Teaching laboratories and small research groups need to separate DNA in an agarose gel on a crowded bench, often several times a day. They want a mini horizontal gel electrophoresis unit with its power supply built in: no loose leads between supply and buffer, and nothing else to borrow. Users load the gel with both hands and rinse the wet side with deionised water at a sink, where no mains part may go. They view gels on an ultraviolet table without taking them off their support. People will pick up the whole unit by either end.

About 3,000 are made a year. Mains is 115 V, 60 Hz, through a standard cord with an IEC 60320 C7 connector. Combs follow a 9 mm multichannel pipette, so lanes stand 4.5 mm apart. Casting stands and combs are supplied separately.

The maker is a laboratory instrument firm with its own assembly benches. Its suppliers cover machining, sheet metal, plastics, rubber, glass, castings, wire, printed films, circuit boards and catalogue parts.

| Need | Target or limit |
|---|---|
| Bench space, lid shut, cord unplugged | 210 x 150 x 70 mm at most |
| Mass, empty | 0.5 kg at most |
| Gel | 20 lanes or more, 50 mm run or more, 4 mm thick or more |
| Buffer over the gel | 2 mm or more |
| Buffer per run | 300 ml at most |
| Mean output | three settings; lowest 40 V or less, highest 90 V or more |
| Timer | 60 minutes or more |
| Live parts | out of reach of a 12 mm test finger |
| Opening the lid | output off before its front edge rises 5 mm, even with any one fault in the cut-off |
| Lid when open | stays open unaided |
| Joining or parting any sections | 25 N at most, by hand |
| Lifting by either end | holds together |
| Buffer and room temperature | 4 to 50 °C |

# The design

**What the gel and the sink demand**

Twenty lanes at 4.5 mm span 85.5 mm between outer centres. A gel of 105 x 60 mm gives side margins, and 50 mm of run with the comb up to 10 mm from one end. Wells for the electrodes lie before and behind it, so the tank is 117.5 mm wide and 128 mm deep over its flange.

The loads are small but awkward. Mains peaks at 115 x 1.41 = 162 V. A trip at 0.4 A peak limits the power to 162 x 0.4 / 2 = 32 W. The mechanical cases are parting the sections, lifting a full unit by one end, and someone pulling the sections apart with the lid shut.

**Where the mains goes**

The tank must reach the sink without the mains. I therefore make the supply a separate box that slides onto the tank's right side, with contacts instead of leads.

| Choice | Taken | Rival | Why the rival loses |
|---|---|---|---|
| Place of supply | beside: 119 + 71 = 190 mm long | behind | a supply 150 - 133.5 = 16.5 mm deep would lie under the opened lid, controls and all |
| | | underneath | tank and lid stand 54.5 mm high, leaving 15.5; the inlet's 12.4 mm opening and two 2.2 mm walls need 16.8 |
| Joint | docking | one fixed body | takes mains parts to the sink |
| Output | rectified mains, half-waves skipped | 60 Hz transformer | at this power it weighs about as much as the whole unit may |
| | | isolated switching converter | more circuit to develop; but it is safer, and must take over before release |
| Wire into the tank | over the wall | sealed hole below the buffer | a worn seal leaks towards the terminals |
| Lid's end of travel | the bench | a stop at the hinge | 20 N at the lip, 131 mm out, puts 524 N on a stop 5 mm from the pin |

**Tank, gel and wires**

The platform stands at 23 mm. With a 2 mm tray floor and a 5 mm gel, the gel's top is at 30 mm. The fill marks at 33 mm give 3 mm of cover. Up to the marks the tank encloses 108.5 x 119 x 29.5 = 381 ml. The platform takes 136 ml and the tray about 15 ml, which leaves 230 ml. The marks are the tops of four ribs that also guide the tray down.

Each electrode is 0.25 mm platinum wire, 110.8 mm from the other. A carrier holds it 4 mm above the well's floor. The wire climbs in a PTFE sleeve and crosses the wall through a notch whose sill is at 42.5 mm, 9.5 mm above the marks. In a tower it is soldered to a contact pin, and epoxy seals the joint.

**Docking without loading the pins**

Low rails guide the supply. Hooks run in grooves along its sides with 0.15 mm of play, so the hooks carry the weight when the unit is lifted.

Each pin has a 4 mm head and a 3.1 mm neck. Two bronze leaves ride over the head and close on the neck, which makes both connection and detent. I estimate 2.5 N per leaf on the neck and 4.6 N over the head. With 30 degree ramps and friction of 0.2, four leaves need 4 x 4.6 x 0.777 / 0.885 = 16 N. The leaves lie 11 mm behind 7.8 mm holes.

**Two ways to kill the output**

The output isn't isolated from the mains, so the lid has two independent interlocks. A magnet in its tab works a Hall switch, which feeds one relay. A peg presses a microswitch, which feeds the other. Each relay breaks both poles, and the controller can override neither.

The microswitch's lever turns 4.5 degrees before it switches. It slopes under the peg, so the peg rises about 2.0 mm first, or 2.0 x 131 / 64 = 4.1 mm at the lid's lip.

The magnet also holds the lid shut, against a steel keeper in the supply. Buffer spilt in the notch for the tab falls through a chute to the bench.

**Three voltages from one mains**

A full-wave rectifier gives a mean of 0.9 x 115 = 103.5 V, or about 101 V after losses. Passing one half-wave in two or in three gives about 50 and 34 V.

**Pieces and how they are made**

At 3,000 a year the plastic bodies suit moulds.

| Piece | Material | Process | What it asks of the shape |
|---|---|---|---|
| Tank | PC | injection moulding, slides | draft; platform and towers cored from below |
| Lid | PC, clear | polished straight-pull mould | hinge seats open up or down |
| Gel tray | acrylic, UV-transmitting grade | polished mould | drafted walls and handles |
| Wire carriers | PC | injection moulding | windows cored from below |
| Case | ABS V0 | injection moulding, slides | cored pillars, thin ribs |
| Cover | ABS V0 | straight-pull mould | recesses and bosses along the pull |
| Contact pins | brass C360, nickel plated | turning | round throughout |
| Socket contacts | phosphor bronze, tinned | stamping and forming | 1 mm inside bends in 0.5 mm strip |
| Keeper | stainless steel 430 | laser cutting | flat |
| Keypad, window film, badge | PET | die cutting; keys embossed | low pillows, round corners |
| Terminal caps | PC sheet | die cutting | flat |
| Potting | cast epoxy | pouring | tower open above |
| Two boards | FR4 | etched, placed, soldered | mains kept apart from controls |

PC suits the warm, wet tank. The V0 grade of ABS is flame-retardant, as a mains enclosure needs.

**Bought in**

C8 inlet, rocker switch, tactile switches, microswitch, Hall switch, display, lamps, magnet, hinge pins, screws, feet, platinum wire and PTFE sleeving.

**Order of assembly**

1. Press the contact pins into the tank. String and sleeve each wire on its carrier at the bench, lower it in, stake the carrier and solder the wire.
2. Pot the towers, cement the caps on and add the feet.
3. Screw the control board under the cover. Add keeper, films and rocker.
4. Fit power board, inlet and contacts in the case, connect the leads, and screw the cover on from below. Add feet and badge.
5. Dock the supply and put the tray in. Glue the magnet into the lid, lay the lid on and press in the hinge pins.
6. Test leaks, voltages, current trip, each interlock alone, and insulation.

**Check against the brief**

| Target | Verdict |
|---|---|
| Bench space | to be checked with the converter: 190 x 133.5 x 60.3 mm without it, over lid lip and rocker |
| Mass | to be tested: specified as 0.45 kg with the rectifier, still to be weighed with the converter |
| Gel | met: 105 x 60 x 5 mm; 20 lanes fit, and run 50 mm with the comb within 10 mm of the end |
| Viewing on an ultraviolet table | to be tested: the tray lifts out with its gel, but its grade must still be matched to the table's wavelength |
| Buffer cover | met: 3 mm |
| Buffer volume | met: about 230 ml with the tray in, less 105 x 60 x 5 = 31.5 ml for the gel |
| Output | to be tested: 34, 50 and 101 V worked for the rectifier; the converter's voltages are still open |
| Timer | to be tested: two digits allow 99 minutes; firmware is still to be written |
| Test finger | met: lid slots 3.5 mm wide, rounded at the mouth; socket holes 7.8 mm |
| Output off | to be tested: 4.1 mm worked for the microswitch, which leaves 0.4 mm at the peg for tolerances not yet added up; the Hall switch's release is still to be measured. At 5 mm the tab has risen only 5 x 62.5 / 131 = 2.4 mm, so if the release comes later, a less sensitive switch must go in |
| Lid stays open | met: it folds back 202 degrees onto the bench |
| Joining force | to be tested: 16 N worked |
| Lifting by either end | to be tested |
| Temperature | missed: rated 4 to 55 °C, but an overlong run at the top setting may heat the buffer to 50 to 70 °C; how warm the converter gets in its closed case in a 50 °C room has to be worked out |

**What I accept, and what has to change**

- The output is rectified mains, with 160 V peaks at every setting. Safety rests on the lid, the interlocks and the insulation. That is too little when live buffer can slop onto a hand, so the isolated converter must replace the direct rectifier; its size, mass, three voltages and current trip have to be worked out.
- The peg bars undocking while the lid is shut. If someone pulls anyway, the lid takes the force, and I estimate that on its hinge alone it would yield from about 37 N. As it guards a live bath, two lugs under it reach 4 mm down inside the tank's right wall, where the towers' walls back it. They touch after 0.2 mm, while the hinge has 0.5 mm of end play, so the lugs take the pull first. Their outer lower edges have a 0.6 mm chamfer: with square ends, a lid sitting fully to the right would land them up to 0.2 mm onto the rim and stay open. At 100 N I estimate 45 MPa at their roots, and PC yields at about 60 MPa; their strength has to be tested.
- The open lid needs about 120 mm of clear bench behind the tank.
- Left running at 100 V in strong buffer, the bath may reach 50 to 70 °C before the trip acts. That is an estimate, and it comes close to the tray's limit of about 75 °C. The supply needs a temperature sensor against the tank's wall that cuts the output before the bath passes 50 °C; its lag has to be tested.

The model that follows still lacks converter and sensor. Both hold up its release, since each keeps someone from a shock or a scald.

design.py (build123d, millimetres) builds the pieces and their assembly, and ends with product, the parts list, where each made piece names the folder of its shop programs. Its other words: bodies: what moves as one, the first standing still; joins: how the copies of a body hold; joints: a tree, each at 0 in the pose drawn; after: joints that move first; holds_by: the pair that keeps a setting, or hand, or load; flexible: thin and springy; stops: copies that meet at the end of a range; followers: pushed along until they touch; springs: their two ends; order: each copy with the way it comes from, and how far; show: about six seconds of the product at work; set: formed after fitting; comes_out: pulls right out; pushed: stays until it is moved on; in_place: wound, tied or threaded where it sits; limbs: a latch, tab or flap that bends as part of its piece; yearly: how many are made in a year; spec: the ratings, loads, sizes and flows of such a product; harnesses: wires and cables with their ends, holds and runs, cut to length. Part 1 of 2:

FILE: design.py
"""Mini gel electrophoresis unit: a buffer tank under a hinged lid, and a power supply that docks on its side."""
import math

from build123d import *


DRAFT, CORE_DRAFT, COVE = 1, 0.6, 0.7  # COVE: radius of moulded inside corners
SLOPE = math.tan(math.radians(DRAFT))
SIDES = (-1, 1)  # front (plus) and rear (minus)
UP = (Align.CENTER, Align.CENTER, Align.MIN)
DOWN = (Align.CENTER, Align.CENTER, Align.MAX)
BEHIND = (Align.CENTER, Align.MIN, Align.MIN)
BASE = 1  # underside of tank and supply above the bench
FOOT_D, FOOT_H = 8, 1.5

# Tank
WALL = 2.5
WIDTH, HALF, RIM = 117.5, 64, 46.5  # over the flange
EAR_X, EAR_Y = 133.5, 43  # the two terminal towers
FLANGE, FLANGE_T, EDGE = 1.5, 2, 1.2
TOWER_X, TOWER_Y = EAR_X - 0.5, (HALF + EAR_Y) / 2
RIM_PLAN, WALL_PLAN = [[(0, HALF), (x, HALF), (x, EAR_Y), (WIDTH, EAR_Y)] for x in (EAR_X, TOWER_X + FLANGE)]
MID = WIDTH / 2
FLOOR = BASE + WALL
PLATFORM_Z, PLATFORM_HALF, KERB = 23, 32, 1  # its height and kerbs
FILL_Z, GUIDE_T, GUIDE_LEAD = 33, 1.6, 3.2  # four ribs lead the tray to its seat, and their tops mark 230 ml
TOWER_ROOM = (TOWER_X + FLANGE - WIDTH - WALL, HALF - EAR_Y - 2 * (FLANGE + WALL))
TOWER_MID, TOWER_FLOOR = TOWER_X - WALL - TOWER_ROOM[0] / 2, 31  # floor
CAP_T, CAP_LAP = 1.5, 1
RAIL_END, RAIL_TOP, RAIL_R, GUSSET_END, GUSSET_TOP = 163, 9, 1.5, 142, 20
RAIL_Y, LEDGE_Y, LEDGE_Z, LEDGE_FLARE = 59.7, 36, 3.4, 6  # ledges stiffen the rails, and their flared ends catch the supply's plinth
HOOK_Y, HOOK_Z, HOOK_H, HOOK_PLAY = 58.3, 6.5, 1.7, 0.15  # a hook along each rail runs in a groove of the supply
BOSS_D, BOSS_END = 7.5, 146  # its end
TANK_FEET = [(MID + t * 47, s * 50) for t in SIDES for s in SIDES]

# Lid; its heights count from the tank's rim
LID_H = 8
SLOT_L, SLOT_W, SLOT_Y, SLOT_PITCH, SLOTS = 87.5, 3.5, 41.5, 8, 4
LIP_L, LIP_OUT, LIP_T = 55.5, 4.5, 2
CELL_X, CELL_Y, RIB = 13.5, 53, 1.4  # ribs round the corners
TAB_END, TAB_W, TAB_H = 133, 12, 5
MAGNET_X, MAGNET_D, MAGNET_H = 129.2, 5, 3
PEG_X, PEG, PEG_LEAD = 123.7, (3, 4), 0.5
HINGE_X, HINGE_Y, HINGE_H, KNUCKLE_R = EAR_X / 2, 62.5, 5, 2.5
LUG_IN, LUG_W, WINDOW_L, KNUCKLE_L, END_PLAY = 19.5, 6, 12, 17, 0.5  # outward from HINGE_X
KNUCKLE_IN = LUG_IN + LUG_W + END_PLAY
HINGE_D, HINGE_L, HINGE_OUT, LUG_HOLE = 2, 26, 4.5, 2.1  # a short knurl bites in the lug, and the pin's end stands out for pliers
BAFFLE_DROP = 3  # a baffle inside the hinge hangs so far into the tank
STAY_Y, STAY_W, STAY_WEB, STAY_DROP, STAY_PLAY, STAY_LEAD = EAR_Y + FLANGE + WALL / 2, 8, 5, 4, 0.2, 0.6  # lugs in line with the towers' walls; less play than the hinge, so that they take a pull on the supply
FLOAT, LUG_ROOM, PIN_ROOM = 0.3, 4.5, HINGE_H + 1.4  # the lid floats on its pins, so that it always lies flat
LID_OPEN = 202.5  # it folds back until it lies on the bench, so no stop can strain the hinge

# Contact pin; lengths count from its collar
PIN_Y, PIN_Z = TOWER_Y, 34.5
PIN_D, COLLAR_D, COLLAR_H, NECK_D, NECK_END, TIP_D, TIP = 4, 6, 1, 3.1, 4.5, 2, 8
SHANK_D, SHANK_L, GRIP, TAIL_D, TAIL = 3, 10, 0.02, 2, 21  # the knurled shank is pressed in warm; the wire is soldered round the tail
RAMP = 30

# Electrode and its carrier
WIRE_D, WIRE_Y, WIRE_Z, RISE_X, CROSS_Z, CROSS_W = 0.25, 55.4, 7.5, 111.5, 43.5, 2.4
WRAP_X = BOSS_END - TAIL + 1.5
CARRIER_Z, CARRIER_L, CARRIER_W, CARRIER_T, CARRIER_H = FLOOR + 1, 106, 5, 2, 5  # it stands clear of the floor, so that it rinses
BRIDGE, BRIDGE_PITCH, BRIDGES = 2, 25, 5
STUD_PITCH, STUD_IN, STUD_D, HEAD_D, HEAD_H = 75, 4.5, 2.4, 4, 1
SLEEVE_D = 0.9

# Gel tray, for a gel of 105 x 60
GEL_W, GEL_L, TRAY_WALL, TRAY_FLOOR, TRAY_H = 105, 60, 1.5, 2, 12
HANDLE_W, HANDLE_H = 24, 28  # its handles rise above the tank's rim, into the lid

# Supply; x counts from its nose
SUPPLY_X = 119
LENGTH, SUPPLY_HALF, STEP, NOSE_HALF, CORNER = 71, 60, 18, 39.5, 8
SUPPLY_PLAN = [(0, NOSE_HALF), (STEP, NOSE_HALF), (STEP, SUPPLY_HALF), (LENGTH, SUPPLY_HALF)]
NOTCH_L, NOTCH_HALF, NOTCH_FLOOR = 15, 6.8, 49
PEG_AT, PEG_HOLE, DRIP = (PEG_X - SUPPLY_X, 0), (4.6, 7.2), 0.9
CHUTE_L, CHUTE_HALF, CHUTE_Z, BAFFLE = 8.1, 7.5, 42, 1.1  # what is spilt in the notch falls through a chute to the bench
KEEPER_AT, KEEPER, KEEPER_T, KEEPER_R = (11.1, 0), (6.5, 10), 0.5, 1  # steel in the notch's floor, by which the magnet holds the lid shut
TOP_PLAN = [(NOTCH_L, NOTCH_HALF), (0, NOTCH_HALF), *SUPPLY_PLAN]
SHELL, UNDER, SEAM, TOP, PLINTH = 2.2, 3.5, 47.5, 55, 3  # wall and plinth
PLINTH_STEP = 41  # the plinth is as narrow as the nose where it passes the ledges
PLINTH_PLAN = [(PLINTH_STEP if x == STEP else x, y) for x, y in SUPPLY_PLAN]
TONGUE, TONGUE_H = 1.05, 2
CASE_FLOOR, CEILING = BASE + SHELL, TOP - SHELL
FILM, KEY_FILM, BORDER, EMBOSS = 0.3, 0.254, 2.5, 0.5  # the keys' film is 10 mil, and their pillows just clear the buttons
KEYS = {"time down": (37.5, 26, 13, 11), "time up": (51.25, 26, 13, 11), "voltage": (49, -11, 15.5, 15.5), "start": (18.5, -23, 15.5, 15.5)}
KEY_AT = [key[:2] for key in KEYS.values()]
LAMPS = [(33 + 11 * k, -0.5 + 8.75 * k) for k in range(3)]
DISPLAY_AT, DISPLAY, WINDOW = (44.4, 39.5), (20.2, 16, 7), (24, 14)
PANE_AT, PANE, KEY_LAND = (45, 23), (32, 53), 2  # clear film that shuts the windows from below
ROCKER_AT, ROCKER_CUT, ROCKER_DEPTH, ROCKER_TABS, ROCKER_TAB_L, ROCKER_TILT = (45, -37), (19.4, 13), 12.5, (0, -7), 7.5, 10  # standard 19 x 13 snap-in switch
ROCKER_R = 7.3
BADGE_X, BADGE_Z, BADGE = 41.5, 26, (35.5, 9)
INLET_X, INLET_Z, INLET_CUT, INLET_DEPTH, INLET_PITCH, INLET_TAB_L = 32.5, 19.5, (20.4, 12.4), 15.5, 8.6, 6.5  # IEC 60320 C8: pins 2.36 x 14.5 in a well 16.5 deep
PILLARS = [(x, s * y) for x, y in ((9, 30.5), (61.5, 50.5)) for s in SIDES]
PILLAR_D, PILLAR_BORE, PILLAR_FLOOR = 8.6, 6, 2
SCREW_D, SCREW_L, SMALL_D, SMALL_L, PILOT = 2.9, 8, 2.2, 6.5, 0.8
SUPPLY_FEET = [(x, s * y) for x, y in ((18, 27), (52, 47)) for s in SIDES]

# Inside the rocker switch, from the panel's face: a sprung plunger slides over the pivot of a see-saw blade, which snaps over
ROCKER_Z, ROCKER_UNDER = 1, 2  # the rocker's pivot, and its underside below that
WELL, CHAMBER_W, CHAMBER_Z, TERMINAL = (15, 10.6), 6, -11, (0.8, 4.8)
STEM, STEM_L, STEM_PLAY, PLUNGER_D, PLUNGER_L, PLUNGER_LIFT = 3.8, 8.5, 0.05, 2.4, 4.4, 0.6
COIL_WIRE, COIL_D, COIL_TURNS, COIL_FREE = 0.3, 2.2, 8, 8
BLADE_Z, BLADE_T, BLADE_H, BLADE_ARM, BLADE_TILT = -9.5, 0.5, 4, 6, 10
RIVET_X, RIVET_R, FIXED_L, REST_L = -5, 0.5, 4, 2  # the blade's silver contact; the fixed contact over its arm, and the rest under it
STEM_ON = Pos(0, 0, ROCKER_Z) * Rot(0, -ROCKER_TILT, 0)
BLADE_ON, BLADE_OFF = [Pos(0, 0, BLADE_Z) * Rot(0, tilt, 0) for tilt in (BLADE_TILT, -BLADE_TILT)]
STEM_IN_BLADE = BLADE_ON.inverse() * STEM_ON
CHEEK_X = (STEM_IN_BLADE * Pos(STEM / 2, 0, -STEM_L)).position.X + STEM_PLAY  # if the contact sticks, the stem strikes a cheek and frees it
BALL_AT = (STEM_IN_BLADE.position.Z - BLADE_T - PLUNGER_D / 2) / math.cos(math.radians(ROCKER_TILT + BLADE_TILT))  # the plunger's round end
COIL_L = BALL_AT + PLUNGER_D / 2 - PLUNGER_L

# Socket contact, about its screw
CONTACT_X, CONTACT_Z = 48.5, PIN_Z - 5
STRIP, BEND_R, CHANNEL, CONTACT_L, LEAF_W = 0.5, 1, 6, 8, 6
EYE_X, EYE_D, EYE_W = 6, 1.2, 3.4
HEEL, ARM, FLARE, TOE, VEE = 1, 10.8, 2.4, 2.5, 40
LEAF_ROOT, PRESET, SPREAD = -CONTACT_L / 2 - STRIP, 2.5, 2.1  # degrees that a leaf closes when free, and opens over the pin's head
SCREEN_Y, SCREEN_END, SCREEN_TOP, SCREEN_GAP = 48.5, 54.5, 41, 3.5  # a wall screens each contact from the boards; the lead leaves over its low end

# Boards
BOARD_T, POWER_Z, CONTROL_TOP = 1.6, 9, 38.2
CONTROL_Z = CONTROL_TOP - BOARD_T
POWER_PLAN = [(10.2, 9.7), (5, 9.7), (5, 24), (14.5, 24), (14.5, 35.5), (21.5, 35.5), (21.5, 44.5), (66.5, 44.5)]  # rear half
POWER_HOLES = [(x, s * y) for x, y in ((9, 19.5), (62.5, 40)) for s in SIDES]
CONTROL_PLAN = [(3, -25.3), (14, -25.3), (14, -29), (66, -29), (66, 42), (56.5, 42), (56.5, 47.3), (32, 47.3), (32, 36), (14, 36), (14, 8), (9.8, 8), (9.8, -9.3), (3, -9.3)]
CONTROL_HOLES = [(28, -24), (61, -24), (61, 33), (27, 31)]
MOUNT_D, LEAD_D, LEAD_L, GRID = 3.2, 1, 3, 2.54
TACT_H, TACT_TRAVEL = 17, 0.25
FACE_H = TOP - 3 * FILM - CONTROL_TOP  # display and lamps end just under the window
LEVER_Y, LEVER_H, LEVER_W, LEVER_LEGS, LEVER_PIVOT = -23, 6.8, 3.2, (12, 14.5), 5.4  # lid switch; its lever slopes down into the chute
LEVER_FREE, LEVER_HELD, LEVER_STOP, LEVER_KINK = 15, 7.5, 2, 38  # degrees; it switches at 12, so the peg may stand 1.8 high or 2.4 low
SWITCH_AT, SWITCH_HOLE = (PEG_AT[0] + 0.9, LEVER_Y + LEVER_PIVOT), 1.4
KINK = Vector(0, LEVER_LEGS[0]).rotate(Axis.X, LEVER_HELD) + (0, LEVER_Y, CONTROL_TOP + LEVER_H)
PEG_Z = KINK.Z + (KINK.Y + PEG[1] / 2 - PEG_LEAD) * math.tan(math.radians(LEVER_KINK - LEVER_HELD)) + 0.07
HALL_REACH, HALL_H, HALL_HOLE = 3.3, 7.5, 0.75  # the Hall switch stands on bent leads under the keeper, in 25 mT of the magnet
HALL_AT = (KEEPER_AT[0] + HALL_REACH + 0.2, 0)
HALL_LEADS = [(0, k * GRID / 2) for k in (-1, 0, 1)]
TACT_LEADS = [(s * 2.25, t * 3.25) for s in SIDES for t in SIDES]
LAMP_LEADS = [(s * GRID / 2, 0) for s in SIDES]
SWITCH_LEADS = [(0, k * 2 * GRID) for k in (-1, 0, 1)]
LINK = {"+5V": "red", "GND": "black", "COIL1": "orange", "RUN": "yellow", "COIL2": "blue", "FIRE": "white", "ZERO": "violet", "OVER": "grey"}  # the lead between the boards
DISPLAY_LEADS = [((k - 3.5) * GRID, s * 2.5 * GRID) for s in SIDES for k in range(8)]


def plan(corners, inset=0, radius=EDGE, outer=None):
    """An outline symmetric about y = 0, from its rear corners; outer is the radius of the two at the right."""
    with BuildSketch() as outline:
        Polygon(*[(x, -y) for x, y in corners], *corners[::-1], align=None)
        if inset:
            offset(amount=-inset, kind=Kind.INTERSECTION)
        if outer:
            fillet(outline.vertices().group_by(Axis.X)[-1], outer - inset)
        fillet([v for v in outline.vertices() if not outer or v.X < LENGTH - 2 * outer], radius)
    return outline.sketch


def supply_plan(inset=0, corners=SUPPLY_PLAN):
    return plan(corners, inset, outer=CORNER)


def case_wall(side, x, z):
    """The leaning outside of the case's front or rear wall."""
    return Plane((x, side * (SUPPLY_HALF - (SEAM - z) * SLOPE), z), x_dir=(-side, 0, 0), z_dir=(0, side, -SLOPE))


def rail_hooks(play=0):
    """The hooks on the cradle's rails or, with play, their grooves; they taper, and close up as the supply comes home."""
    with BuildPart() as hooks:
        with BuildSketch(Plane.YZ.offset(RAIL_END + 2 * play)):
            with Locations(*[(s * (HOOK_Y + WALL), HOOK_Z) for s in SIDES]):
                Rectangle(2 * (WALL + play), HOOK_H + 2 * play)
        extrude(amount=-LENGTH, taper=-CORE_DRAFT)
        if not play:
            chamfer(hooks.edges().group_by(Axis.X)[-1], 0.5)
    return hooks.part


def supply_bay():
    """The room that the supply slides into."""
    with BuildPart() as bay:
        with BuildSketch(Plane.YZ.offset(TOWER_X - EDGE)):
            with Locations((0, LEDGE_Z)):
                Rectangle(2 * RAIL_Y, 2 * RIM, align=(Align.CENTER, Align.MIN))
        extrude(amount=LENGTH, taper=-CORE_DRAFT)
        add(rail_hooks(), mode=Mode.SUBTRACT)
    return bay.part


def above_rails():
    """The room over the cradle's rails and their gussets, and beyond their round ends."""
    start, far, end = TOWER_X - EDGE, RAIL_END + LENGTH, (RAIL_END, RAIL_TOP - (RAIL_END - GUSSET_END) * SLOPE)
    with BuildPart() as above:
        with BuildSketch(Plane.XZ) as side:
            Polygon((start, GUSSET_TOP), (GUSSET_END, RAIL_TOP), end, (RAIL_END, 0), (far, 0), (far, 2 * RIM), (start, 2 * RIM), align=None)
            fillet(side.vertices().sort_by_distance(end)[0], RAIL_R)
        extrude(amount=2 * HALF, both=True)
    return above.part


def tower_room():
    """The room in a terminal tower, and the notch through which the wire comes in above the buffer."""
    with BuildPart() as room:
        with BuildSketch(Plane.XY.offset(RIM)):
            with Locations((TOWER_MID, 0)):
                RectangleRounded(*TOWER_ROOM, 1)
        extrude(amount=TOWER_FLOOR - RIM, taper=CORE_DRAFT)
        with Locations((WIDTH - FLANGE, 0, CROSS_Z - 1)):
            Box(3 * WALL, CROSS_W, 2 * WALL, align=UP)
    return room.part


def make_tank(staked=True):
    inside, seat = (WIDTH - 2 * (FLANGE + WALL), 2 * (HALF - FLANGE - WALL)), GEL_L / 2 + 0.4
    studs = [(MID + t * STUD_PITCH / 2, s * (WIRE_Y - STUD_IN)) for s in SIDES for t in SIDES]
    with BuildPart() as tank:
        with BuildSketch(Plane.XY.offset(RIM)):  # cradle
            with Locations((RAIL_END, 0)):
                Rectangle(2 * LENGTH, 2 * (HALF - FLANGE))
        extrude(amount=BASE - RIM, taper=DRAFT)
        split(bisect_by=Plane.YZ.offset(TOWER_X - EDGE))
        add([supply_bay(), above_rails()], mode=Mode.SUBTRACT)
        with BuildSketch():  # between the ledges
            add(plan([(0, LEDGE_Y), (RAIL_END - LEDGE_FLARE, LEDGE_Y), (RAIL_END + LEDGE_FLARE, LEDGE_Y + 2 * LEDGE_FLARE)]))
        extrude(amount=RIM, mode=Mode.SUBTRACT)
        with BuildSketch(Plane.XY.offset(RIM)):  # walls and towers
            add(plan(WALL_PLAN, FLANGE))
        extrude(amount=BASE - RIM, taper=DRAFT)
        with BuildSketch(Plane.XY.offset(RIM)):  # flange; between the towers it stops the supply
            add(plan(RIM_PLAN))
            with Locations((WIDTH, 0)):
                RectangleRounded(2 * (SUPPLY_X - WIDTH), 2 * PLATFORM_HALF, 1)
        extrude(amount=-FLANGE_T)
        with BuildPart(mode=Mode.SUBTRACT) as buffer:
            with BuildSketch(Plane.XY.offset(RIM)):
                with Locations((MID, 0)):
                    RectangleRounded(*inside, 2.5)
            extrude(amount=FLOOR - RIM, taper=DRAFT)
            with BuildSketch(Plane.XY.offset(PLATFORM_Z + KERB)):  # platform
                Rectangle(2 * EAR_X, 2 * PLATFORM_HALF)
            extrude(amount=-PLATFORM_Z, taper=-DRAFT, mode=Mode.SUBTRACT)
            fillet(buffer.edges().group_by(Axis.Z)[0], 1)
        with BuildSketch(Plane.XY.offset(PLATFORM_Z + KERB)):  # seat for the tray, between two kerbs
            with Locations((MID, 0)):
                Rectangle(inside[0] - 2 * (RIM - PLATFORM_Z - KERB) * SLOPE, 2 * seat)
        extrude(amount=-KERB, taper=DRAFT, mode=Mode.SUBTRACT)
        with BuildSketch(*[Plane((MID + t * (inside[0] / 2 - RIM * SLOPE), 0, 0), x_dir=(0, -t, 0), z_dir=(-t, 0, SLOPE)) for t in SIDES]):  # guide ribs
            top = seat + GUIDE_LEAD
            Polygon((seat + 0.1, FLOOR - 1), (top + 1.7, FLOOR - 1), (top + 1.2, FILL_Z), (top, FILL_Z), (seat + 0.1, PLATFORM_Z + KERB - 0.2), align=None)
            mirror(about=Plane.YZ)
        extrude(amount=GUIDE_T, both=True)
        with BuildSketch(Plane.XY.offset(BASE)):  # the platform is hollow below
            with Locations((MID, 0)):
                RectangleRounded(inside[0] - 1, 2 * (PLATFORM_HALF - WALL + 0.4), 2)
        extrude(amount=PLATFORM_Z - FLOOR, taper=DRAFT, mode=Mode.SUBTRACT)
        fillet(tank.edges(Select.LAST).group_by(Axis.Z)[-1], COVE)
        with Locations(*[(TOWER_MID, s * TOWER_Y, RIM) for s in SIDES]):
            Box(TOWER_ROOM[0] + 2 * CAP_LAP, TOWER_ROOM[1] + 2 * CAP_LAP, CAP_T, align=DOWN, mode=Mode.SUBTRACT)
        with Locations(*[(0, s * TOWER_Y) for s in SIDES]):
            add(tower_room(), mode=Mode.SUBTRACT)
        with BuildSketch(Plane.XY.offset(BASE)):  # the towers are hollow below their floors
            with Locations(*[(TOWER_MID - 0.5, s * TOWER_Y) for s in SIDES]):
                RectangleRounded(TOWER_ROOM[0], TOWER_ROOM[1] - 1, 1)
        extrude(amount=TOWER_FLOOR - FLOOR, taper=CORE_DRAFT, mode=Mode.SUBTRACT)
        with BuildSketch(Plane.YZ.offset(TOWER_X - 1)):
            with Locations(*[(s * PIN_Y, PIN_Z) for s in SIDES]):
                Circle(BOSS_D / 2)
        extrude(amount=BOSS_END - TOWER_X + 1, taper=DRAFT)
        with Locations(*[Location((BOSS_END, s * PIN_Y, PIN_Z), (0, 90, 0)) for s in SIDES]):
            CounterBoreHole(TAIL_D / 2 + 0.05, (SHANK_D - GRIP) / 2, SHANK_L + 0.5, TAIL)
        with BuildSketch(*[Plane.YZ.offset(HINGE_X + s * (LUG_IN + LUG_W / 2)) for s in SIDES]):  # hinge lugs
            with Locations((HINGE_Y, RIM + HINGE_H)):
                Circle(KNUCKLE_R)
                Rectangle(2 * KNUCKLE_R, HINGE_H, align=(Align.CENTER, Align.MAX))
                Circle(LUG_HOLE / 2, mode=Mode.SUBTRACT)
        extrude(amount=LUG_W / 2, both=True)
        with BuildSketch(Plane.XY.offset(FLOOR)):  # pads and studs for the carriers
            with Locations(*[(x, y + math.copysign(STUD_IN / 2, y)) for x, y in studs]):
                SlotCenterToCenter(STUD_IN, HEAD_D, rotation=90)
        extrude(amount=CARRIER_Z - FLOOR)
        with Locations(*[(x, y, CARRIER_Z) for x, y in studs]):
            Cylinder(STUD_D / 2, CARRIER_T, align=UP)
            with Locations((0, 0, CARRIER_T)):  # the head, or the stock that it is staked from
                d = HEAD_D if staked else STUD_D
                Cylinder(d / 2, HEAD_H * (HEAD_D / d) ** 2, align=UP)
        with Locations(*[(x, y, BASE) for x, y in TANK_FEET]):
            Hole(FOOT_D / 2 + 0.2, FOOT_H - BASE)
    return tank.part


def make_lid():
    ceiling, tab_z, lip_r = LID_H - WALL, LID_H - TAB_H, LIP_L ** 2 / (8 * LIP_OUT) + LIP_OUT / 2
    with BuildPart() as lid:
        with BuildSketch():
            add(plan(RIM_PLAN, radius=1.5))
        extrude(amount=LID_H, taper=DRAFT)
        fillet(lid.edges().group_by(Axis.Z)[-1], 1)
        with BuildSketch(Plane.XY.offset(tab_z)):  # interlock tab
            with Locations((TAB_END, 0)):
                RectangleRounded(TAB_END - WIDTH + WALL, TAB_W, 1, align=(Align.MAX, Align.CENTER))
        extrude(amount=TAB_H, taper=DRAFT)
        with BuildSketch():
            add(plan(RIM_PLAN, WALL))
        extrude(amount=ceiling, taper=DRAFT, mode=Mode.SUBTRACT)
        fillet(lid.edges(Select.LAST).group_by(Axis.Z)[-1], COVE)
        with Locations((WIDTH, 0, tab_z)):
            Box(PEG_X + PEG[0] / 2 - 0.3 - WIDTH, TAB_W - 4, ceiling - tab_z, align=(Align.MIN, Align.CENTER, Align.MIN), mode=Mode.SUBTRACT)
        with Locations((MAGNET_X, 0, tab_z)):
            Cylinder(MAGNET_D / 2 + 0.12, MAGNET_H, align=UP, mode=Mode.SUBTRACT)
        with BuildSketch(Plane.XY.offset(ceiling)):  # peg for the lid switch
            with Locations((PEG_X, 0)):  # backed by the tab, as it also bars undocking
                Rectangle(*PEG)
        extrude(amount=PEG_Z - RIM - ceiling, taper=DRAFT)
        chamfer(lid.edges().group_by(Axis.Z)[0], PEG_LEAD)
        with BuildSketch(Plane.XY.offset(ceiling)):  # ribs round the four corners and across the ears
            with Locations((MID, 0)):
                Rectangle(WIDTH - WALL, 2 * HALF - WALL)
                Rectangle(WIDTH - 2 * CELL_X, 2 * HALF, mode=Mode.SUBTRACT)
                Rectangle(WIDTH, 2 * CELL_Y, mode=Mode.SUBTRACT)
            offset(amount=-RIB, kind=Kind.INTERSECTION, mode=Mode.SUBTRACT)
            with Locations(*[(WIDTH - WALL / 2 - RIB / 2, s * TOWER_Y) for s in SIDES]):
                Rectangle(RIB, HALF - EAR_Y - WALL)
        extrude(amount=FLOAT - ceiling, taper=CORE_DRAFT)
        with BuildSketch(Plane.XY.offset(LID_H)):  # vents
            with Locations(*[(MID, s * SLOT_Y) for s in SIDES]), GridLocations(0, SLOT_PITCH, 1, SLOTS):
                SlotOverall(SLOT_L, SLOT_W)
        extrude(amount=-WALL, taper=5, mode=Mode.SUBTRACT)
        fillet(lid.edges(Select.LAST).group_by(Axis.Z)[-1], 0.6)
        with BuildPart() as lip:
            with BuildSketch():
                with Locations((HINGE_X, lip_r - HALF - LIP_OUT)):
                    Circle(lip_r)
            extrude(amount=LIP_T)
            fillet(lip.edges().group_by(Axis.Z)[-1], LIP_T / 2)
            split(bisect_by=Plane.XZ.offset(HALF - 0.2))
        with Locations((HINGE_X, HINGE_Y - KNUCKLE_R, 0)):  # knuckles, in place of the skirt
            Box(2 * (KNUCKLE_IN + KNUCKLE_L), LID_H, HINGE_H, align=BEHIND, mode=Mode.SUBTRACT)
        with BuildSketch(*[Plane.YZ.offset(HINGE_X + s * (KNUCKLE_IN + KNUCKLE_L / 2)) for s in SIDES]):
            with Locations((HINGE_Y, HINGE_H)):
                Circle(KNUCKLE_R)
                Trapezoid(2 * KNUCKLE_R, LID_H - HINGE_H, 90, 90 - DRAFT, align=(Align.CENTER, Align.MIN))
        extrude(amount=KNUCKLE_L / 2, both=True)
        add(hinge_rooms(), mode=Mode.SUBTRACT)
        with BuildSketch(Plane.XY.offset(ceiling)):  # baffle; it shuts the gaps of the hinge off from the buffer
            with Locations((HINGE_X, HINGE_Y - LUG_ROOM - 0.1)):
                Rectangle(2 * (KNUCKLE_IN + KNUCKLE_L), RIB, align=(Align.CENTER, Align.MAX))
        extrude(amount=-ceiling - BAFFLE_DROP, taper=CORE_DRAFT)
        with BuildPart() as stays:  # lugs inside the tank's right wall, each with a web behind it
            with BuildSketch(Plane.XY.offset(ceiling)):
                with Locations(*[(WIDTH - FLANGE - WALL - STAY_PLAY - RIB / 2, s * STAY_Y) for s in SIDES]):
                    Rectangle(RIB, STAY_W)
                    Rectangle(STAY_WEB, RIB, align=(Align.MAX, Align.CENTER))
            extrude(amount=-ceiling - STAY_DROP, taper=CORE_DRAFT)
            chamfer(stays.edges().group_by(Axis.Z)[0].sort_by(Axis.X)[-2:], STAY_LEAD)  # leads them past the rim, wherever the hinge's play lets the lid sit
    return lid.part


def pin_seat(way, start, length):
    """U-shaped seats for both hinge pins, open upward (1) or downward (-1)."""
    r = HINGE_D / 2 + 0.1
    with BuildPart() as seat:
        with BuildSketch(*[Plane.YZ.offset(HINGE_X + s * (start + length / 2)) for s in SIDES]):
            with Locations(Location((HINGE_Y, HINGE_H - way * (FLOAT - 0.1)), 90 - 90 * way)):
                Circle(r)
                Polygon((-r, 0), (r, 0), (r + 0.2, LID_H), (-r - 0.2, LID_H), align=None)
        extrude(amount=length / 2, both=True)
    return seat.part


def hinge_rooms():
    """Each pin lies in a window from above and, beyond it, in a seat from below; the skirt clears lugs and flange."""
    with BuildPart() as rooms:
        with Locations((HINGE_X, HINGE_Y - KNUCKLE_R - 0.5, 0)):
            Box(2 * KNUCKLE_IN, LID_H, PIN_ROOM, align=BEHIND)
        with Locations((HINGE_X, HINGE_Y - LUG_ROOM, 0)), GridLocations(2 * LUG_IN + LUG_W, 0, 2, 1):
            Box(LUG_W + 2 * END_PLAY, LID_H, LID_H, align=BEHIND)
        with Locations((HINGE_X, HINGE_Y - KNUCKLE_R + 1, 0)):
            Box(EAR_X, LID_H, FLOAT, align=BEHIND)
        add(pin_seat(1, KNUCKLE_IN, WINDOW_L))
        add(pin_seat(-1, KNUCKLE_IN + WINDOW_L, KNUCKLE_L - WINDOW_L - 1))
    return rooms.part


def make_cap():
    with BuildPart() as cap:
        with BuildSketch():
            RectangleRounded(*[size + 2 * CAP_LAP - 0.6 for size in TOWER_ROOM], 0.5)
        extrude(amount=CAP_T)
    return cap.part


def make_carrier():
    """Keeps an electrode taut along a well's floor: it is tied round the first bridge, and the others guard it."""
    with BuildPart() as carrier:
        with BuildSketch():
            Rectangle(CARRIER_L, CARRIER_W)
            with Locations((0, -STUD_IN)), GridLocations(STUD_PITCH, 0, 2, 1):  # ears, where the staking tip clears the wire
                Circle(HEAD_D / 2 + 1)
                Rectangle(HEAD_D + 2, STUD_IN, align=(Align.CENTER, Align.MIN))
                SlotOverall(STUD_D + 0.5, STUD_D + 0.1, mode=Mode.SUBTRACT)
        extrude(amount=CARRIER_T)
        with BuildSketch(Plane.XY.offset(CARRIER_T)):
            with GridLocations(BRIDGE_PITCH, 0, BRIDGES, 1):
                Rectangle(BRIDGE, CARRIER_W)
        extrude(amount=CARRIER_H - CARRIER_T, taper=DRAFT)
        add(under_bridges(), mode=Mode.SUBTRACT)
    return carrier.part


def under_bridges():
    with BuildPart() as windows:
        with GridLocations(BRIDGE_PITCH, 0, BRIDGES, 1):
            Box(BRIDGE + 0.6, BRIDGE, WIRE_Z - CARRIER_Z + WIRE_D / 2, align=UP)
    return windows.part


def wire_way(side):
    """Along the well, up the wall, over it into the tower, and down to the pin's tail; y counts from the pin."""
    y = side * (WIRE_Y - PIN_Y)
    corners = [(MID - BRIDGE_PITCH * (BRIDGES - 1) / 2, y, WIRE_Z), (RISE_X, y, WIRE_Z), (RISE_X, 0, CROSS_Z), (WRAP_X, 0, CROSS_Z), (WRAP_X, 0, PIN_Z + TAIL_D / 2)]
    return [Vector(corner) for corner in corners]


def add_strand(way, d, bore=0, mode=Mode.ADD):
    with BuildLine() as path:
        FilletPolyline(*way, radius=1)
    with BuildSketch(Plane(path.line @ 0, z_dir=path.line % 0)) as section:
        Circle(d / 2)
        if bore:
            Circle(bore / 2, mode=Mode.SUBTRACT)
    sweep(section.sketch, path.line, mode=mode)


def make_electrode(side):
    way, beam = wire_way(side), CARRIER_Z + CARRIER_H - WIRE_Z - WIRE_D / 2
    with BuildPart() as wire:
        with BuildSketch(Plane(way[0] + (0, 0, (WIRE_D + beam) / 2), x_dir=(1, 0, 0), z_dir=(0, -1, 0))):  # three turns round the first bridge
            RectangleRounded(BRIDGE + 2.2 * WIRE_D, beam + 2.2 * WIRE_D, WIRE_D)
            Rectangle(BRIDGE - 0.04, beam - 0.04, mode=Mode.SUBTRACT)
        extrude(amount=1.5 * WIRE_D, both=True)
        with BuildSketch(Plane.YZ.offset(WRAP_X)):  # and three round the pin's tail
            with Locations((0, PIN_Z)):
                Circle(TAIL_D / 2 + WIRE_D)
                Circle(TAIL_D / 2 - 0.02, mode=Mode.SUBTRACT)
        extrude(amount=1.5 * WIRE_D, both=True)
        add_strand(way, WIRE_D)
    return wire.part


def sleeve_way(side):
    """The sleeve covers the rising wire, so that only the straight run makes the field, and ends in the potting."""
    foot, top = wire_way(side)[1:3]
    return [foot + (top - foot).normalized() * 1.2, top, (TOWER_MID, 0, CROSS_Z)]


def make_sleeve(side):
    with BuildPart() as sleeve:
        add_strand(sleeve_way(side), SLEEVE_D, WIRE_D + 0.05)
    return sleeve.part


def make_potting():
    """Epoxy fills tower and notch up to the cap, and seals the pin, the joint and the sleeve's end"""
    with BuildPart() as potting:
        add(tower_room())
        split(bisect_by=Plane.YZ.offset(WIDTH - FLANGE - WALL))
        split(bisect_by=Plane.XY.offset(RIM - CAP_T), keep=Keep.BOTTOM)
        add([Pos(BOSS_END, 0, PIN_Z) * Rot(0, 90, 0) * make_pin(), make_electrode(1)], mode=Mode.SUBTRACT)
        add_strand(sleeve_way(1), SLEEVE_D, mode=Mode.SUBTRACT)
    return potting.part


def pin_profile():
    """Radius and length of the pin's two ends, each from its tip to the collar."""
    lead_in, lead_out = ((PIN_D - d) / 2 / math.tan(math.radians(RAMP)) for d in (TIP_D, NECK_D))
    head = [(TIP_D / 2, TIP), (PIN_D / 2, TIP - lead_in), (PIN_D / 2, NECK_END + lead_out), (NECK_D / 2, NECK_END), (NECK_D / 2, COLLAR_H), (COLLAR_D / 2, COLLAR_H)]
    tail = [(TAIL_D / 2 - 0.3, -TAIL), (TAIL_D / 2, 0.3 - TAIL), (TAIL_D / 2, -SHANK_L), (SHANK_D / 2, 1 - SHANK_L), (SHANK_D / 2, 0), (COLLAR_D / 2, 0)]
    return head, tail


def make_pin():
    head, tail = pin_profile()
    with BuildPart() as pin:
        with BuildSketch(Plane.XZ):
            Polygon((0, TIP), (0, -TAIL), *tail, *head[::-1], align=None)
        revolve(axis=Axis.Z)
    return pin.part


def tray_channel():
    with BuildPart() as channel:
        with BuildSketch(Plane.XY.offset(TRAY_FLOOR)):
            Rectangle(GEL_W, 2 * GEL_L)
        extrude(amount=HANDLE_H, taper=-DRAFT)
        fillet(channel.edges().group_by(Axis.Z)[0], COVE)
    return channel.part


def above_tray():
    """The room over the tray's walls, beside their handles."""
    with BuildPart() as above:
        with BuildSketch(Plane.XY):
            Rectangle(GEL_W + 2 * TRAY_WALL, 2 * GEL_L)
        extrude(amount=HANDLE_H + 1, taper=-DRAFT)
        with BuildSketch(Plane.YZ) as handle:
            with Locations((0, TRAY_H)):
                Rectangle(3 * GEL_L, 2 * TRAY_H, align=(Align.CENTER, Align.MAX))
                Trapezoid(HANDLE_W, HANDLE_H - TRAY_H, 85, align=(Align.CENTER, Align.MIN))
            fillet(handle.vertices().filter_by_position(Axis.X, -HANDLE_W, HANDLE_W), 3)
        extrude(amount=GEL_W, both=True, mode=Mode.SUBTRACT)
    return above.part


def make_tray():
    with BuildPart() as tray:
        with BuildSketch():
            Rectangle(GEL_W + 2 * TRAY_WALL, GEL_L)
        extrude(amount=HANDLE_H, taper=-DRAFT)
        add([tray_channel(), above_tray()], mode=Mode.SUBTRACT)
    return tray.part


def chute():
    """The inside of the drain chute, which lies against the nose's wall."""
    with BuildPart() as inside:
        with BuildSketch(Plane.XY.offset(SEAM)):
            with Locations((SHELL, 0)):
                Rectangle(CHUTE_L - SHELL, 2 * CHUTE_HALF, align=(Align.MIN, Align.CENTER))
        extrude(amount=-SEAM, taper=DRAFT)
    return inside.part


def inlet_opening():
    with BuildPart() as opening:
        with BuildSketch(Plane.XZ.offset(-SUPPLY_HALF)):
            with Locations((INLET_X, INLET_Z)):
                RectangleRounded(*INLET_CUT, 2)
        extrude(amount=SUPPLY_HALF - SCREEN_Y + BAFFLE)
    return opening.part


def make_case():
    foot, pillar_h = (SEAM - UNDER) * SLOPE + PLINTH, CONTROL_TOP - CASE_FLOOR
    posts, cheek = [(CONTACT_X, s * PIN_Y) for s in SIDES], CHANNEL / 2 + STRIP + 0.05 + BAFFLE / 2
    ribs = [  # top, middle and size
        (SEAM, (CHUTE_L + BAFFLE + 1) / 2, 0, (CHUTE_L + BAFFLE - 1, 2 * (CHUTE_HALF + BAFFLE))),  # chute
        (SCREEN_TOP, (STEP + 1 + SCREEN_END) / 2, SCREEN_Y, (SCREEN_END - STEP - 1, BAFFLE)),  # screens
        (CONTACT_Z - 1, SCREEN_END + SCREEN_GAP / 2, SCREEN_Y, (SCREEN_GAP + 1, BAFFLE)),
        (HOOK_Z + WALL, (STEP + 1 + CONTACT_X) / 2, HOOK_Y - 1, (CONTACT_X - STEP - 1, SHELL)),  # backing of the grooves
        (CONTACT_Z - 1, CONTACT_X, PIN_Y, (BAFFLE, 2 * (PIN_Y - SCREEN_Y))),  # ties of the contacts' posts
        *[(CONTACT_Z + 2.5, CONTACT_X + t * (CONTACT_L - BAFFLE) / 2, PIN_Y + s * cheek, (BAFFLE, BAFFLE)) for s in SIDES for t in SIDES]]  # cheeks that aim the contacts
    with BuildPart() as case:
        with BuildSketch(Plane.XY.offset(SEAM)):
            add(supply_plan())
        extrude(amount=UNDER - SEAM, taper=DRAFT)
        fillet(case.edges().group_by(Axis.Z)[0], 0.4)
        with BuildSketch(Plane.XY.offset(UNDER)):  # plinth
            add(supply_plan(foot, PLINTH_PLAN))
        extrude(amount=BASE - UNDER, taper=DRAFT)
        outside = case.part
        with BuildSketch(Plane.XY.offset(SEAM)):
            add(supply_plan(SHELL))
        extrude(amount=UNDER + SHELL - SEAM, taper=DRAFT, mode=Mode.SUBTRACT)
        fillet(case.edges(Select.LAST).group_by(Axis.Z)[0], COVE / 2)
        with BuildSketch(Plane.XY.offset(UNDER + SHELL)):
            add(supply_plan(foot + SHELL, PLINTH_PLAN))
        extrude(amount=BASE - UNDER, taper=DRAFT, mode=Mode.SUBTRACT)
        fillet(case.edges(Select.LAST).group_by(Axis.Z)[0], COVE)
        for places, top, d in ((PILLARS, CONTROL_TOP, PILLAR_D), (POWER_HOLES, POWER_Z, 2 * SCREW_D), (posts, CONTACT_Z, 2 * SMALL_D + 0.2)):
            with BuildSketch(Plane.XY.offset(CASE_FLOOR)):
                with Locations(*places):
                    Circle(d / 2 + (top - CASE_FLOOR) * SLOPE * CORE_DRAFT)
            extrude(amount=top - CASE_FLOOR, taper=CORE_DRAFT)
        for top, x, y, size in ribs:
            with BuildSketch(Plane.XY.offset(top)):
                with Locations(*[(x, s * y) for s in SIDES]):
                    Rectangle(*size)
            extrude(amount=CASE_FLOOR - 0.5 - top, taper=-CORE_DRAFT)
        add(outside, mode=Mode.INTERSECT)
        add([chute(), Pos(-SUPPLY_X, 0) * rail_hooks(HOOK_PLAY)], mode=Mode.SUBTRACT)
        with BuildSketch(Plane.XY.offset(CHUTE_Z)):  # slot for the lid switch's lever
            with Locations((SWITCH_AT[0], -CHUTE_HALF)):
                Rectangle(LEVER_W + 1, 3 * BAFFLE)
        extrude(amount=SEAM - CHUTE_Z, taper=-DRAFT, mode=Mode.SUBTRACT)
        with BuildSketch(Plane.XY.offset(SEAM)):  # tongue that locates the cover
            add(supply_plan(SHELL - TONGUE))
            add(supply_plan(SHELL), mode=Mode.SUBTRACT)
            Rectangle(NOTCH_L, 2 * (NOTCH_HALF + SHELL + 0.3), mode=Mode.SUBTRACT)
        extrude(amount=TONGUE_H)
        with BuildSketch(Plane.XY.offset(BASE)):  # the cover's screws go up inside the pillars
            with Locations(*PILLARS):
                Circle(PILLAR_BORE / 2 + pillar_h * SLOPE * CORE_DRAFT)
        extrude(amount=CONTROL_TOP - PILLAR_FLOOR - BASE, taper=CORE_DRAFT, mode=Mode.SUBTRACT)
        with Locations(*[(x, y, CONTROL_TOP) for x, y in PILLARS]):
            Hole(MOUNT_D / 2, 2 * PILLAR_FLOOR)
        with Locations(*[(x, y, POWER_Z) for x, y in POWER_HOLES]):
            Hole(PILOT * SCREW_D / 2, SCREW_L - 1)
        with Locations(*[(x, y, CONTACT_Z) for x, y in posts]):
            Hole(PILOT * SMALL_D / 2, SMALL_L + 1)
        with BuildSketch(Plane.XY.offset(BASE)):  # the contacts' posts are cored from below
            with Locations(*posts):
                Circle(1.4)
        extrude(amount=CONTACT_Z - SMALL_L - 2.5 - BASE, taper=CORE_DRAFT, mode=Mode.SUBTRACT)
        with Locations(*[(x, y, BASE) for x, y in SUPPLY_FEET]):
            Hole(FOOT_D / 2 + 0.2, FOOT_H - BASE)
        with Locations(*[Location((STEP, s * PIN_Y, PIN_Z), (0, -90, 0)) for s in SIDES]):  # socket mouths
            CounterSinkHole(BOSS_D / 2 + 0.15, BOSS_D / 2 + 0.9, 2 * SHELL, 90)
        add(inlet_opening(), mode=Mode.SUBTRACT)
        with BuildSketch(case_wall(-1, BADGE_X, BADGE_Z)):
            SlotOverall(BADGE[0] + 0.4, BADGE[1] + 0.4)
        extrude(amount=-FILM, mode=Mode.SUBTRACT)
    return case.part


def key_holes():
    """Room for each key's film to follow its switch down."""
    with BuildSketch() as holes:
        for x, y, w, h in KEYS.values():
            with Locations((x, y)):
                RectangleRounded(w - 2 * KEY_LAND, h - 2 * KEY_LAND, 1.5)
    return holes.sketch


def make_cover():
    with BuildPart() as cover:
        with BuildSketch(Plane.XY.offset(SEAM)):
            add(supply_plan())
        extrude(amount=TOP - SEAM, taper=2 * DRAFT)
        fillet(cover.edges().group_by(Axis.Z)[-1], 0.8)
        with BuildSketch(Plane.XY.offset(SEAM)):
            add(supply_plan(SHELL, TOP_PLAN))
        extrude(amount=CEILING - SEAM, taper=2 * DRAFT, mode=Mode.SUBTRACT)
        fillet(cover.edges(Select.LAST).group_by(Axis.Z)[-1], COVE)
        with BuildSketch(Plane.XY.offset(SEAM)):  # rebate for the case's tongue
            add(supply_plan(SHELL - TONGUE - 0.2))
            Rectangle(2 * (NOTCH_L + 2 * SHELL), 2 * (NOTCH_HALF + SHELL), mode=Mode.SUBTRACT)
        extrude(amount=TONGUE_H + 0.2, mode=Mode.SUBTRACT)
        with BuildSketch(Plane.XY.offset(TOP)):  # notch for the lid's tab
            RectangleRounded(2 * NOTCH_L, 2 * NOTCH_HALF, 1.2)
        extrude(amount=NOTCH_FLOOR - TOP, taper=DRAFT, mode=Mode.SUBTRACT)
        with Locations((PEG_AT[0] + DRIP / 2, 0, SEAM)):  # drip lip, which hangs into the chute
            Box(PEG_HOLE[0] + DRIP, PEG_HOLE[1] + 2 * DRIP, DRIP + 0.3, align=DOWN)
        with Locations((*PEG_AT, SEAM)):
            Box(*PEG_HOLE, 2 * SHELL, mode=Mode.SUBTRACT)
        chamfer(cover.edges(Select.LAST).group_by(Axis.Z)[-1], PEG_LEAD)
        with BuildSketch(Plane.XY.offset(NOTCH_FLOOR)):  # recess for the keeper
            with Locations(KEEPER_AT):
                RectangleRounded(KEEPER[0] + 0.3, KEEPER[1] + 0.3, KEEPER_R)
        extrude(amount=-KEEPER_T, mode=Mode.SUBTRACT)
        with BuildSketch(Plane.XY.offset(TOP)):  # recess for the keypad
            add(supply_plan(BORDER - 0.2, TOP_PLAN))
        extrude(amount=-KEY_FILM, mode=Mode.SUBTRACT)
        with BuildSketch(Plane.XY.offset(TOP)):  # and for the window film
            with Locations(PANE_AT):
                RectangleRounded(PANE[0] + 0.6, PANE[1] + 0.6, 1)
        extrude(amount=-KEY_FILM - FILM, mode=Mode.SUBTRACT)
        with BuildSketch(Plane.XY.offset(TOP)):
            add(key_holes())
            with Locations(DISPLAY_AT):
                Rectangle(DISPLAY[0] + 0.8, DISPLAY[1] + 0.8)
            with Locations(*LAMPS):
                Circle(1.7)
            with Locations(ROCKER_AT):
                Rectangle(*ROCKER_CUT)
        extrude(amount=-SHELL, mode=Mode.SUBTRACT)
        with BuildSketch(Plane.XY.offset(CEILING)):
            with Locations(*PILLARS, *CONTROL_HOLES):
                Circle(SCREW_D + 0.15)
        extrude(amount=CONTROL_TOP - CEILING, taper=CORE_DRAFT)
        with BuildSketch(Plane.XY.offset(CONTROL_TOP)):
            with Locations(*PILLARS, *CONTROL_HOLES):
                Circle(PILOT * SCREW_D / 2)
        extrude(amount=CEILING - CONTROL_TOP, taper=CORE_DRAFT, mode=Mode.SUBTRACT)
    return cover.part


def make_keeper():
    with BuildPart() as keeper:
        with BuildSketch():
            RectangleRounded(*KEEPER, KEEPER_R)
        extrude(amount=KEEPER_T)
    return keeper.part


def keypad_outline():
    with BuildSketch() as outline:
        add(supply_plan(BORDER, TOP_PLAN))
        with Locations(DISPLAY_AT):
            RectangleRounded(*WINDOW, 1.1, mode=Mode.SUBTRACT)
        with Locations(ROCKER_AT):
            RectangleRounded(ROCKER_CUT[0] + 0.6, ROCKER_CUT[1] + 0.6, 1.1, mode=Mode.SUBTRACT)
        with Locations(*LAMPS):
            Circle(1.5, mode=Mode.SUBTRACT)
    return outline.sketch


def key_pillows(z):
    with BuildPart() as pillows:
        with BuildSketch(Plane.XY.offset(z)):
            for x, y, w, h in KEYS.values():
                with Locations((x, y)):
                    RectangleRounded(w, h, 1.5)
        extrude(amount=EMBOSS, taper=45)
    return pillows.part


def make_keypad():
    with BuildPart() as keypad:
        extrude(keypad_outline(), KEY_FILM)
        add(key_pillows(KEY_FILM))
        add(key_pillows(0), mode=Mode.SUBTRACT)
    return keypad.part


def make_window_film():
    with BuildPart() as film:
        with BuildSketch():
            with Locations(PANE_AT):
                RectangleRounded(*PANE, 1)
            add(key_holes(), mode=Mode.SUBTRACT)
        extrude(amount=FILM)
    return film.part


def make_badge():
    with BuildPart() as badge:
        with BuildSketch():
            SlotOverall(*BADGE)
        extrude(amount=FILM)
    return badge.part


def leaf_legs():
    """Length and heading of a contact leaf's legs: heel, arm, in to the pin's neck, and out again as a lead-in."""
    vee = math.radians(VEE)
    inward = (CHANNEL - NECK_D) / 2 - ARM * math.sin(math.radians(TOE)) + (BEND_R + STRIP / 2) * (1 / math.cos(vee) - 1)
    return [(HEEL, 0), (ARM, TOE), (inward / math.sin(vee), VEE), (FLARE, -VEE)]


def make_contact():
    """A fork whose two leaves press on the pin's neck."""
    top, side = PIN_Z - CONTACT_Z + LEAF_W / 2, (CHANNEL + STRIP) / 2
    corners = [Vector(-CONTACT_L / 2, side)]
    for length, heading in leaf_legs():
        corners.append(corners[-1] + Vector(-length, 0).rotate(Axis.Z, heading))
    with BuildPart() as contact:
        with BuildSketch(Plane.YZ):
            with BuildLine():
                FilletPolyline((-side, top), (-side, STRIP / 2), (side, STRIP / 2), (side, top), radius=BEND_R + STRIP / 2)
            trace(line_width=STRIP)
        extrude(amount=CONTACT_L / 2, both=True)
        for s in SIDES:
            with BuildSketch(Plane.XY.offset(top)):
                with BuildLine():
                    FilletPolyline(*[(p.X, s * p.Y) for p in corners], radius=BEND_R + STRIP / 2)
                trace(line_width=STRIP)
            extrude(amount=LEAF_W, dir=(0, 0, -1))
        Hole(SMALL_D / 2 + 0.1)
        with BuildSketch():  # solder tail, clear of the post
            with Locations((EYE_X, 0)):
                Rectangle(EYE_X - CONTACT_L / 2, EYE_W, align=(Align.MAX, Align.CENTER))
                Rectangle(EYE_W, EYE_W)
                Circle(EYE_D / 2, mode=Mode.SUBTRACT)
        extrude(amount=STRIP)
    return contact.part


def bare_board(corners, holes, leads=()):
    with BuildPart() as board:
        with BuildSketch() as outline:
            Polygon(*corners, align=None)
            fillet(outline.vertices(), 1)
            with Locations(*holes):
                Circle(MOUNT_D / 2, mode=Mode.SUBTRACT)
            for places, pattern, d in leads:
                with Locations(*places), Locations(*pattern):
                    Circle(d / 2, mode=Mode.SUBTRACT)
        extrude(amount=BOARD_T)
    return board.part


def make_power_board():
    return bare_board([(x, -y) for x, y in POWER_PLAN] + POWER_PLAN[::-1], POWER_HOLES)


def make_control_board():
    return bare_board(CONTROL_PLAN, CONTROL_HOLES, [(KEY_AT, TACT_LEADS, LEAD_D), (LAMPS, LAMP_LEADS, LEAD_D), ([DISPLAY_AT], DISPLAY_LEADS, LEAD_D),
                                                    ([SWITCH_AT], SWITCH_LEADS, SWITCH_HOLE), ([HALL_AT], HALL_LEADS, HALL_HOLE)])


# Bought parts; those on the control board stand on z = 0

def add_leads(pattern, high=0):
    with Locations(*[(x, y, high) for x, y in pattern]):
        Box(0.5, 0.5, LEAD_L + high, align=DOWN)


def make_display():
    with BuildPart() as display:
        with Locations((0, 0, FACE_H)):
            Box(*DISPLAY, align=DOWN)
            add(make_digits(), mode=Mode.SUBTRACT)
        with GridLocations(0, 5 * GRID, 1, 2):  # socket strips
            Box(8 * GRID, GRID, FACE_H - DISPLAY[2], align=UP)
        add_leads(DISPLAY_LEADS)
    return display.part


def make_digits():
    """The display's light bars, 10 high, on their chip carrier."""
    with BuildPart() as digits:
        with BuildSketch():
            with GridLocations(DISPLAY[0] / 2, 0, 2, 1):
                with GridLocations(0, 4.6, 1, 3):
                    SlotOverall(4, 0.9)
                with GridLocations(5, 4.6, 2, 2):
                    SlotOverall(3.8, 0.9, rotation=90)
        extrude(amount=-2)
        with Locations((0, 0, -2)):
            Box(DISPLAY[0] - 2, DISPLAY[1] - 2, 1, align=DOWN)
    return digits.part


def make_lamp():
    with BuildPart() as lamp:
        Cylinder(1.5, FACE_H, align=UP)
        fillet(lamp.edges().group_by(Axis.Z)[-1], 1.4)
        Cylinder(2, FACE_H - 4.3, align=UP)  # spacer
        add_leads(LAMP_LEADS)
    return lamp.part


def make_key_switch():
    with BuildPart() as body:
        Box(6, 6, 3.5, align=UP)
        with Locations((0, 0, 3.5)):
            Hole(1.85, 1.3)
        add_leads([(x, y - math.copysign(0.05, y)) for x, y in TACT_LEADS], 1.3)
    return body.part


def make_key_button():
    with BuildPart() as button:
        with Locations((0, 0, TACT_H)):
            Cylinder(1.75, TACT_H - 2.7, align=DOWN)
        chamfer(button.edges().group_by(Axis.Z)[-1], 0.3)
    return button.part


def make_lid_switch():
    with BuildPart() as case:
        Box(5.8, 12.8, 6.5, align=UP)
        with Locations(Location((0, -LEVER_PIVOT, LEVER_H), (0, 90, 0))):
            Cylinder(0.65, LEVER_W + 0.2, mode=Mode.SUBTRACT)
        add_leads(SWITCH_LEADS)
    return case.part


def make_lid_switch_lever():
    with BuildPart() as lever:
        Cylinder(0.6, LEVER_W, rotation=(0, 90, 0))
        for place, length in zip((Location(), Location((0, LEVER_LEGS[0], 0), (-LEVER_KINK, 0, 0))), LEVER_LEGS):
            with Locations(place):
                Box(LEVER_W, length, 0.3, align=(Align.CENTER, Align.MIN, Align.CENTER))
    return lever.part

def make_hall_switch():
    with BuildPart() as hall:
        with Locations((-HALL_REACH, 0, HALL_H)):
            Box(3.15, 4, 1.5, align=DOWN)
        with Locations(*[(x, y, HALL_H - 0.75) for x, y in HALL_LEADS]):
            Box(HALL_REACH, 0.5, 0.5, align=(Align.MAX, Align.CENTER, Align.MAX))
        add_leads(HALL_LEADS, HALL_H - 0.75)
    return hall.part


def make_rocker_housing():
    """The switch's fixed part; its two brass terminals are drawn as one with it"""
    stop = (STEM_ON * Pos(-math.sqrt(ROCKER_R ** 2 - ROCKER_UNDER ** 2), 0, -ROCKER_UNDER)).position.Z
    closed = (BLADE_ON * Pos(RIVET_X, 0, BLADE_H)).position.Z + RIVET_R
    rest = (BLADE_OFF * Pos(-BLADE_ARM, 0, BLADE_H - BLADE_T)).position.Z
    with BuildPart() as housing:
        Box(21, 15, 2, align=UP)
        fillet(housing.edges().filter_by(Axis.Z), 1)
        chamfer(housing.edges().group_by(Axis.Z)[-1], 0.5)
        Box(18.9, 12.7, ROCKER_DEPTH, align=DOWN)
        with BuildSketch(Plane.XZ):  # snap wedges
            Polygon((9.4, -0.8), (10.15, -2.9), (9.4, -8), align=None)
            mirror(about=Plane.YZ)
        extrude(amount=2.9, both=True)
        with Locations((0, 0, stop)):  # the well's floor stops the rocker both ways
            Box(*WELL, ROCKER_DEPTH, align=UP, mode=Mode.SUBTRACT)
        with BuildSketch(Plane.XZ):  # chamber, with the fixed contact and the blade's rest
            with Locations((0, CHAMBER_Z)):
                Rectangle(WELL[0], ROCKER_DEPTH, align=(Align.CENTER, Align.MIN))
            with Locations((-WELL[0] / 2, closed)):
                Rectangle(FIXED_L, TERMINAL[0], align=Align.MIN, mode=Mode.SUBTRACT)
            with Locations((-WELL[0] / 2, CHAMBER_Z)):
                Rectangle(REST_L, rest - CHAMBER_Z, align=Align.MIN, mode=Mode.SUBTRACT)
        extrude(amount=CHAMBER_W / 2, both=True, mode=Mode.SUBTRACT)
        with BuildSketch(Plane.XZ):  # the blade rocks on the middle terminal's edge, between two horns
            Polygon((-TERMINAL[0] / 2, CHAMBER_Z), (TERMINAL[0] / 2, CHAMBER_Z), (0, BLADE_Z), align=None)
        extrude(amount=CHAMBER_W / 2, both=True)
        with Locations(*[(0, s * TERMINAL[1] / 2, CHAMBER_Z) for s in SIDES]):
            Box(TERMINAL[0], CHAMBER_W - TERMINAL[1], BLADE_Z + 2 * BLADE_T - CHAMBER_Z, align=UP)
        with Locations((0, 0, ROCKER_Z)):
            Cylinder(0.65, 12.2, rotation=(90, 0, 0), mode=Mode.SUBTRACT)
        with Locations(*[(x, 0, -ROCKER_DEPTH) for x in ROCKER_TABS]):
            Box(*TERMINAL, ROCKER_TAB_L, align=DOWN)
    return housing.part


def make_rocker():
    with BuildPart() as rocker:
        with BuildSketch(Plane.XZ):
            Circle(ROCKER_R)
            with Locations((0, 17.8)):  # hollow for the finger
                Circle(16, mode=Mode.SUBTRACT)
            with Locations((0, -ROCKER_UNDER)):
                Rectangle(17, 7, align=(Align.CENTER, Align.MAX), mode=Mode.SUBTRACT)
        extrude(amount=5.1, both=True)
        Cylinder(0.6, 12.1, rotation=(90, 0, 0))
        Box(STEM, STEM, STEM_L, align=DOWN)  # stem, bored for the spring and the plunger
        Cylinder(PLUNGER_D / 2 + STEM_PLAY, STEM_L, align=DOWN, mode=Mode.SUBTRACT)
    return rocker.part


def make_rocker_spring():
    with BuildPart() as spring:
        Cylinder(COIL_D / 2, COIL_L, align=UP)
        Hole(COIL_D / 2 - COIL_WIRE)
    return spring.part


def make_rocker_plunger():
    with BuildPart() as plunger:
        Cylinder(PLUNGER_D / 2, PLUNGER_L - PLUNGER_D / 2, align=UP)
        Sphere(PLUNGER_D / 2)
    return plunger.part


def make_rocker_blade():
    side, top = CHEEK_X + BLADE_T / 2, BLADE_H - BLADE_T / 2
    with BuildPart() as blade:
        with BuildSketch(Plane.XZ):
            with BuildLine():
                FilletPolyline((-BLADE_ARM, top), (-side, top), (-side, BLADE_T / 2), (side, BLADE_T / 2), (side, BLADE_H), radius=1.5 * BLADE_T)
            trace(line_width=BLADE_T)
        extrude(amount=TERMINAL[1] / 2, both=True)
        with Locations((RIVET_X, 0, BLADE_H)):
            Sphere(RIVET_R, arc_size1=0, align=UP)
        with GridLocations(0, TERMINAL[1], 1, 2):  # notches for the horns
            Box(TERMINAL[0] + 0.3, CHAMBER_W - TERMINAL[1] + 0.2, BLADE_H, mode=Mode.SUBTRACT)
    return blade.part
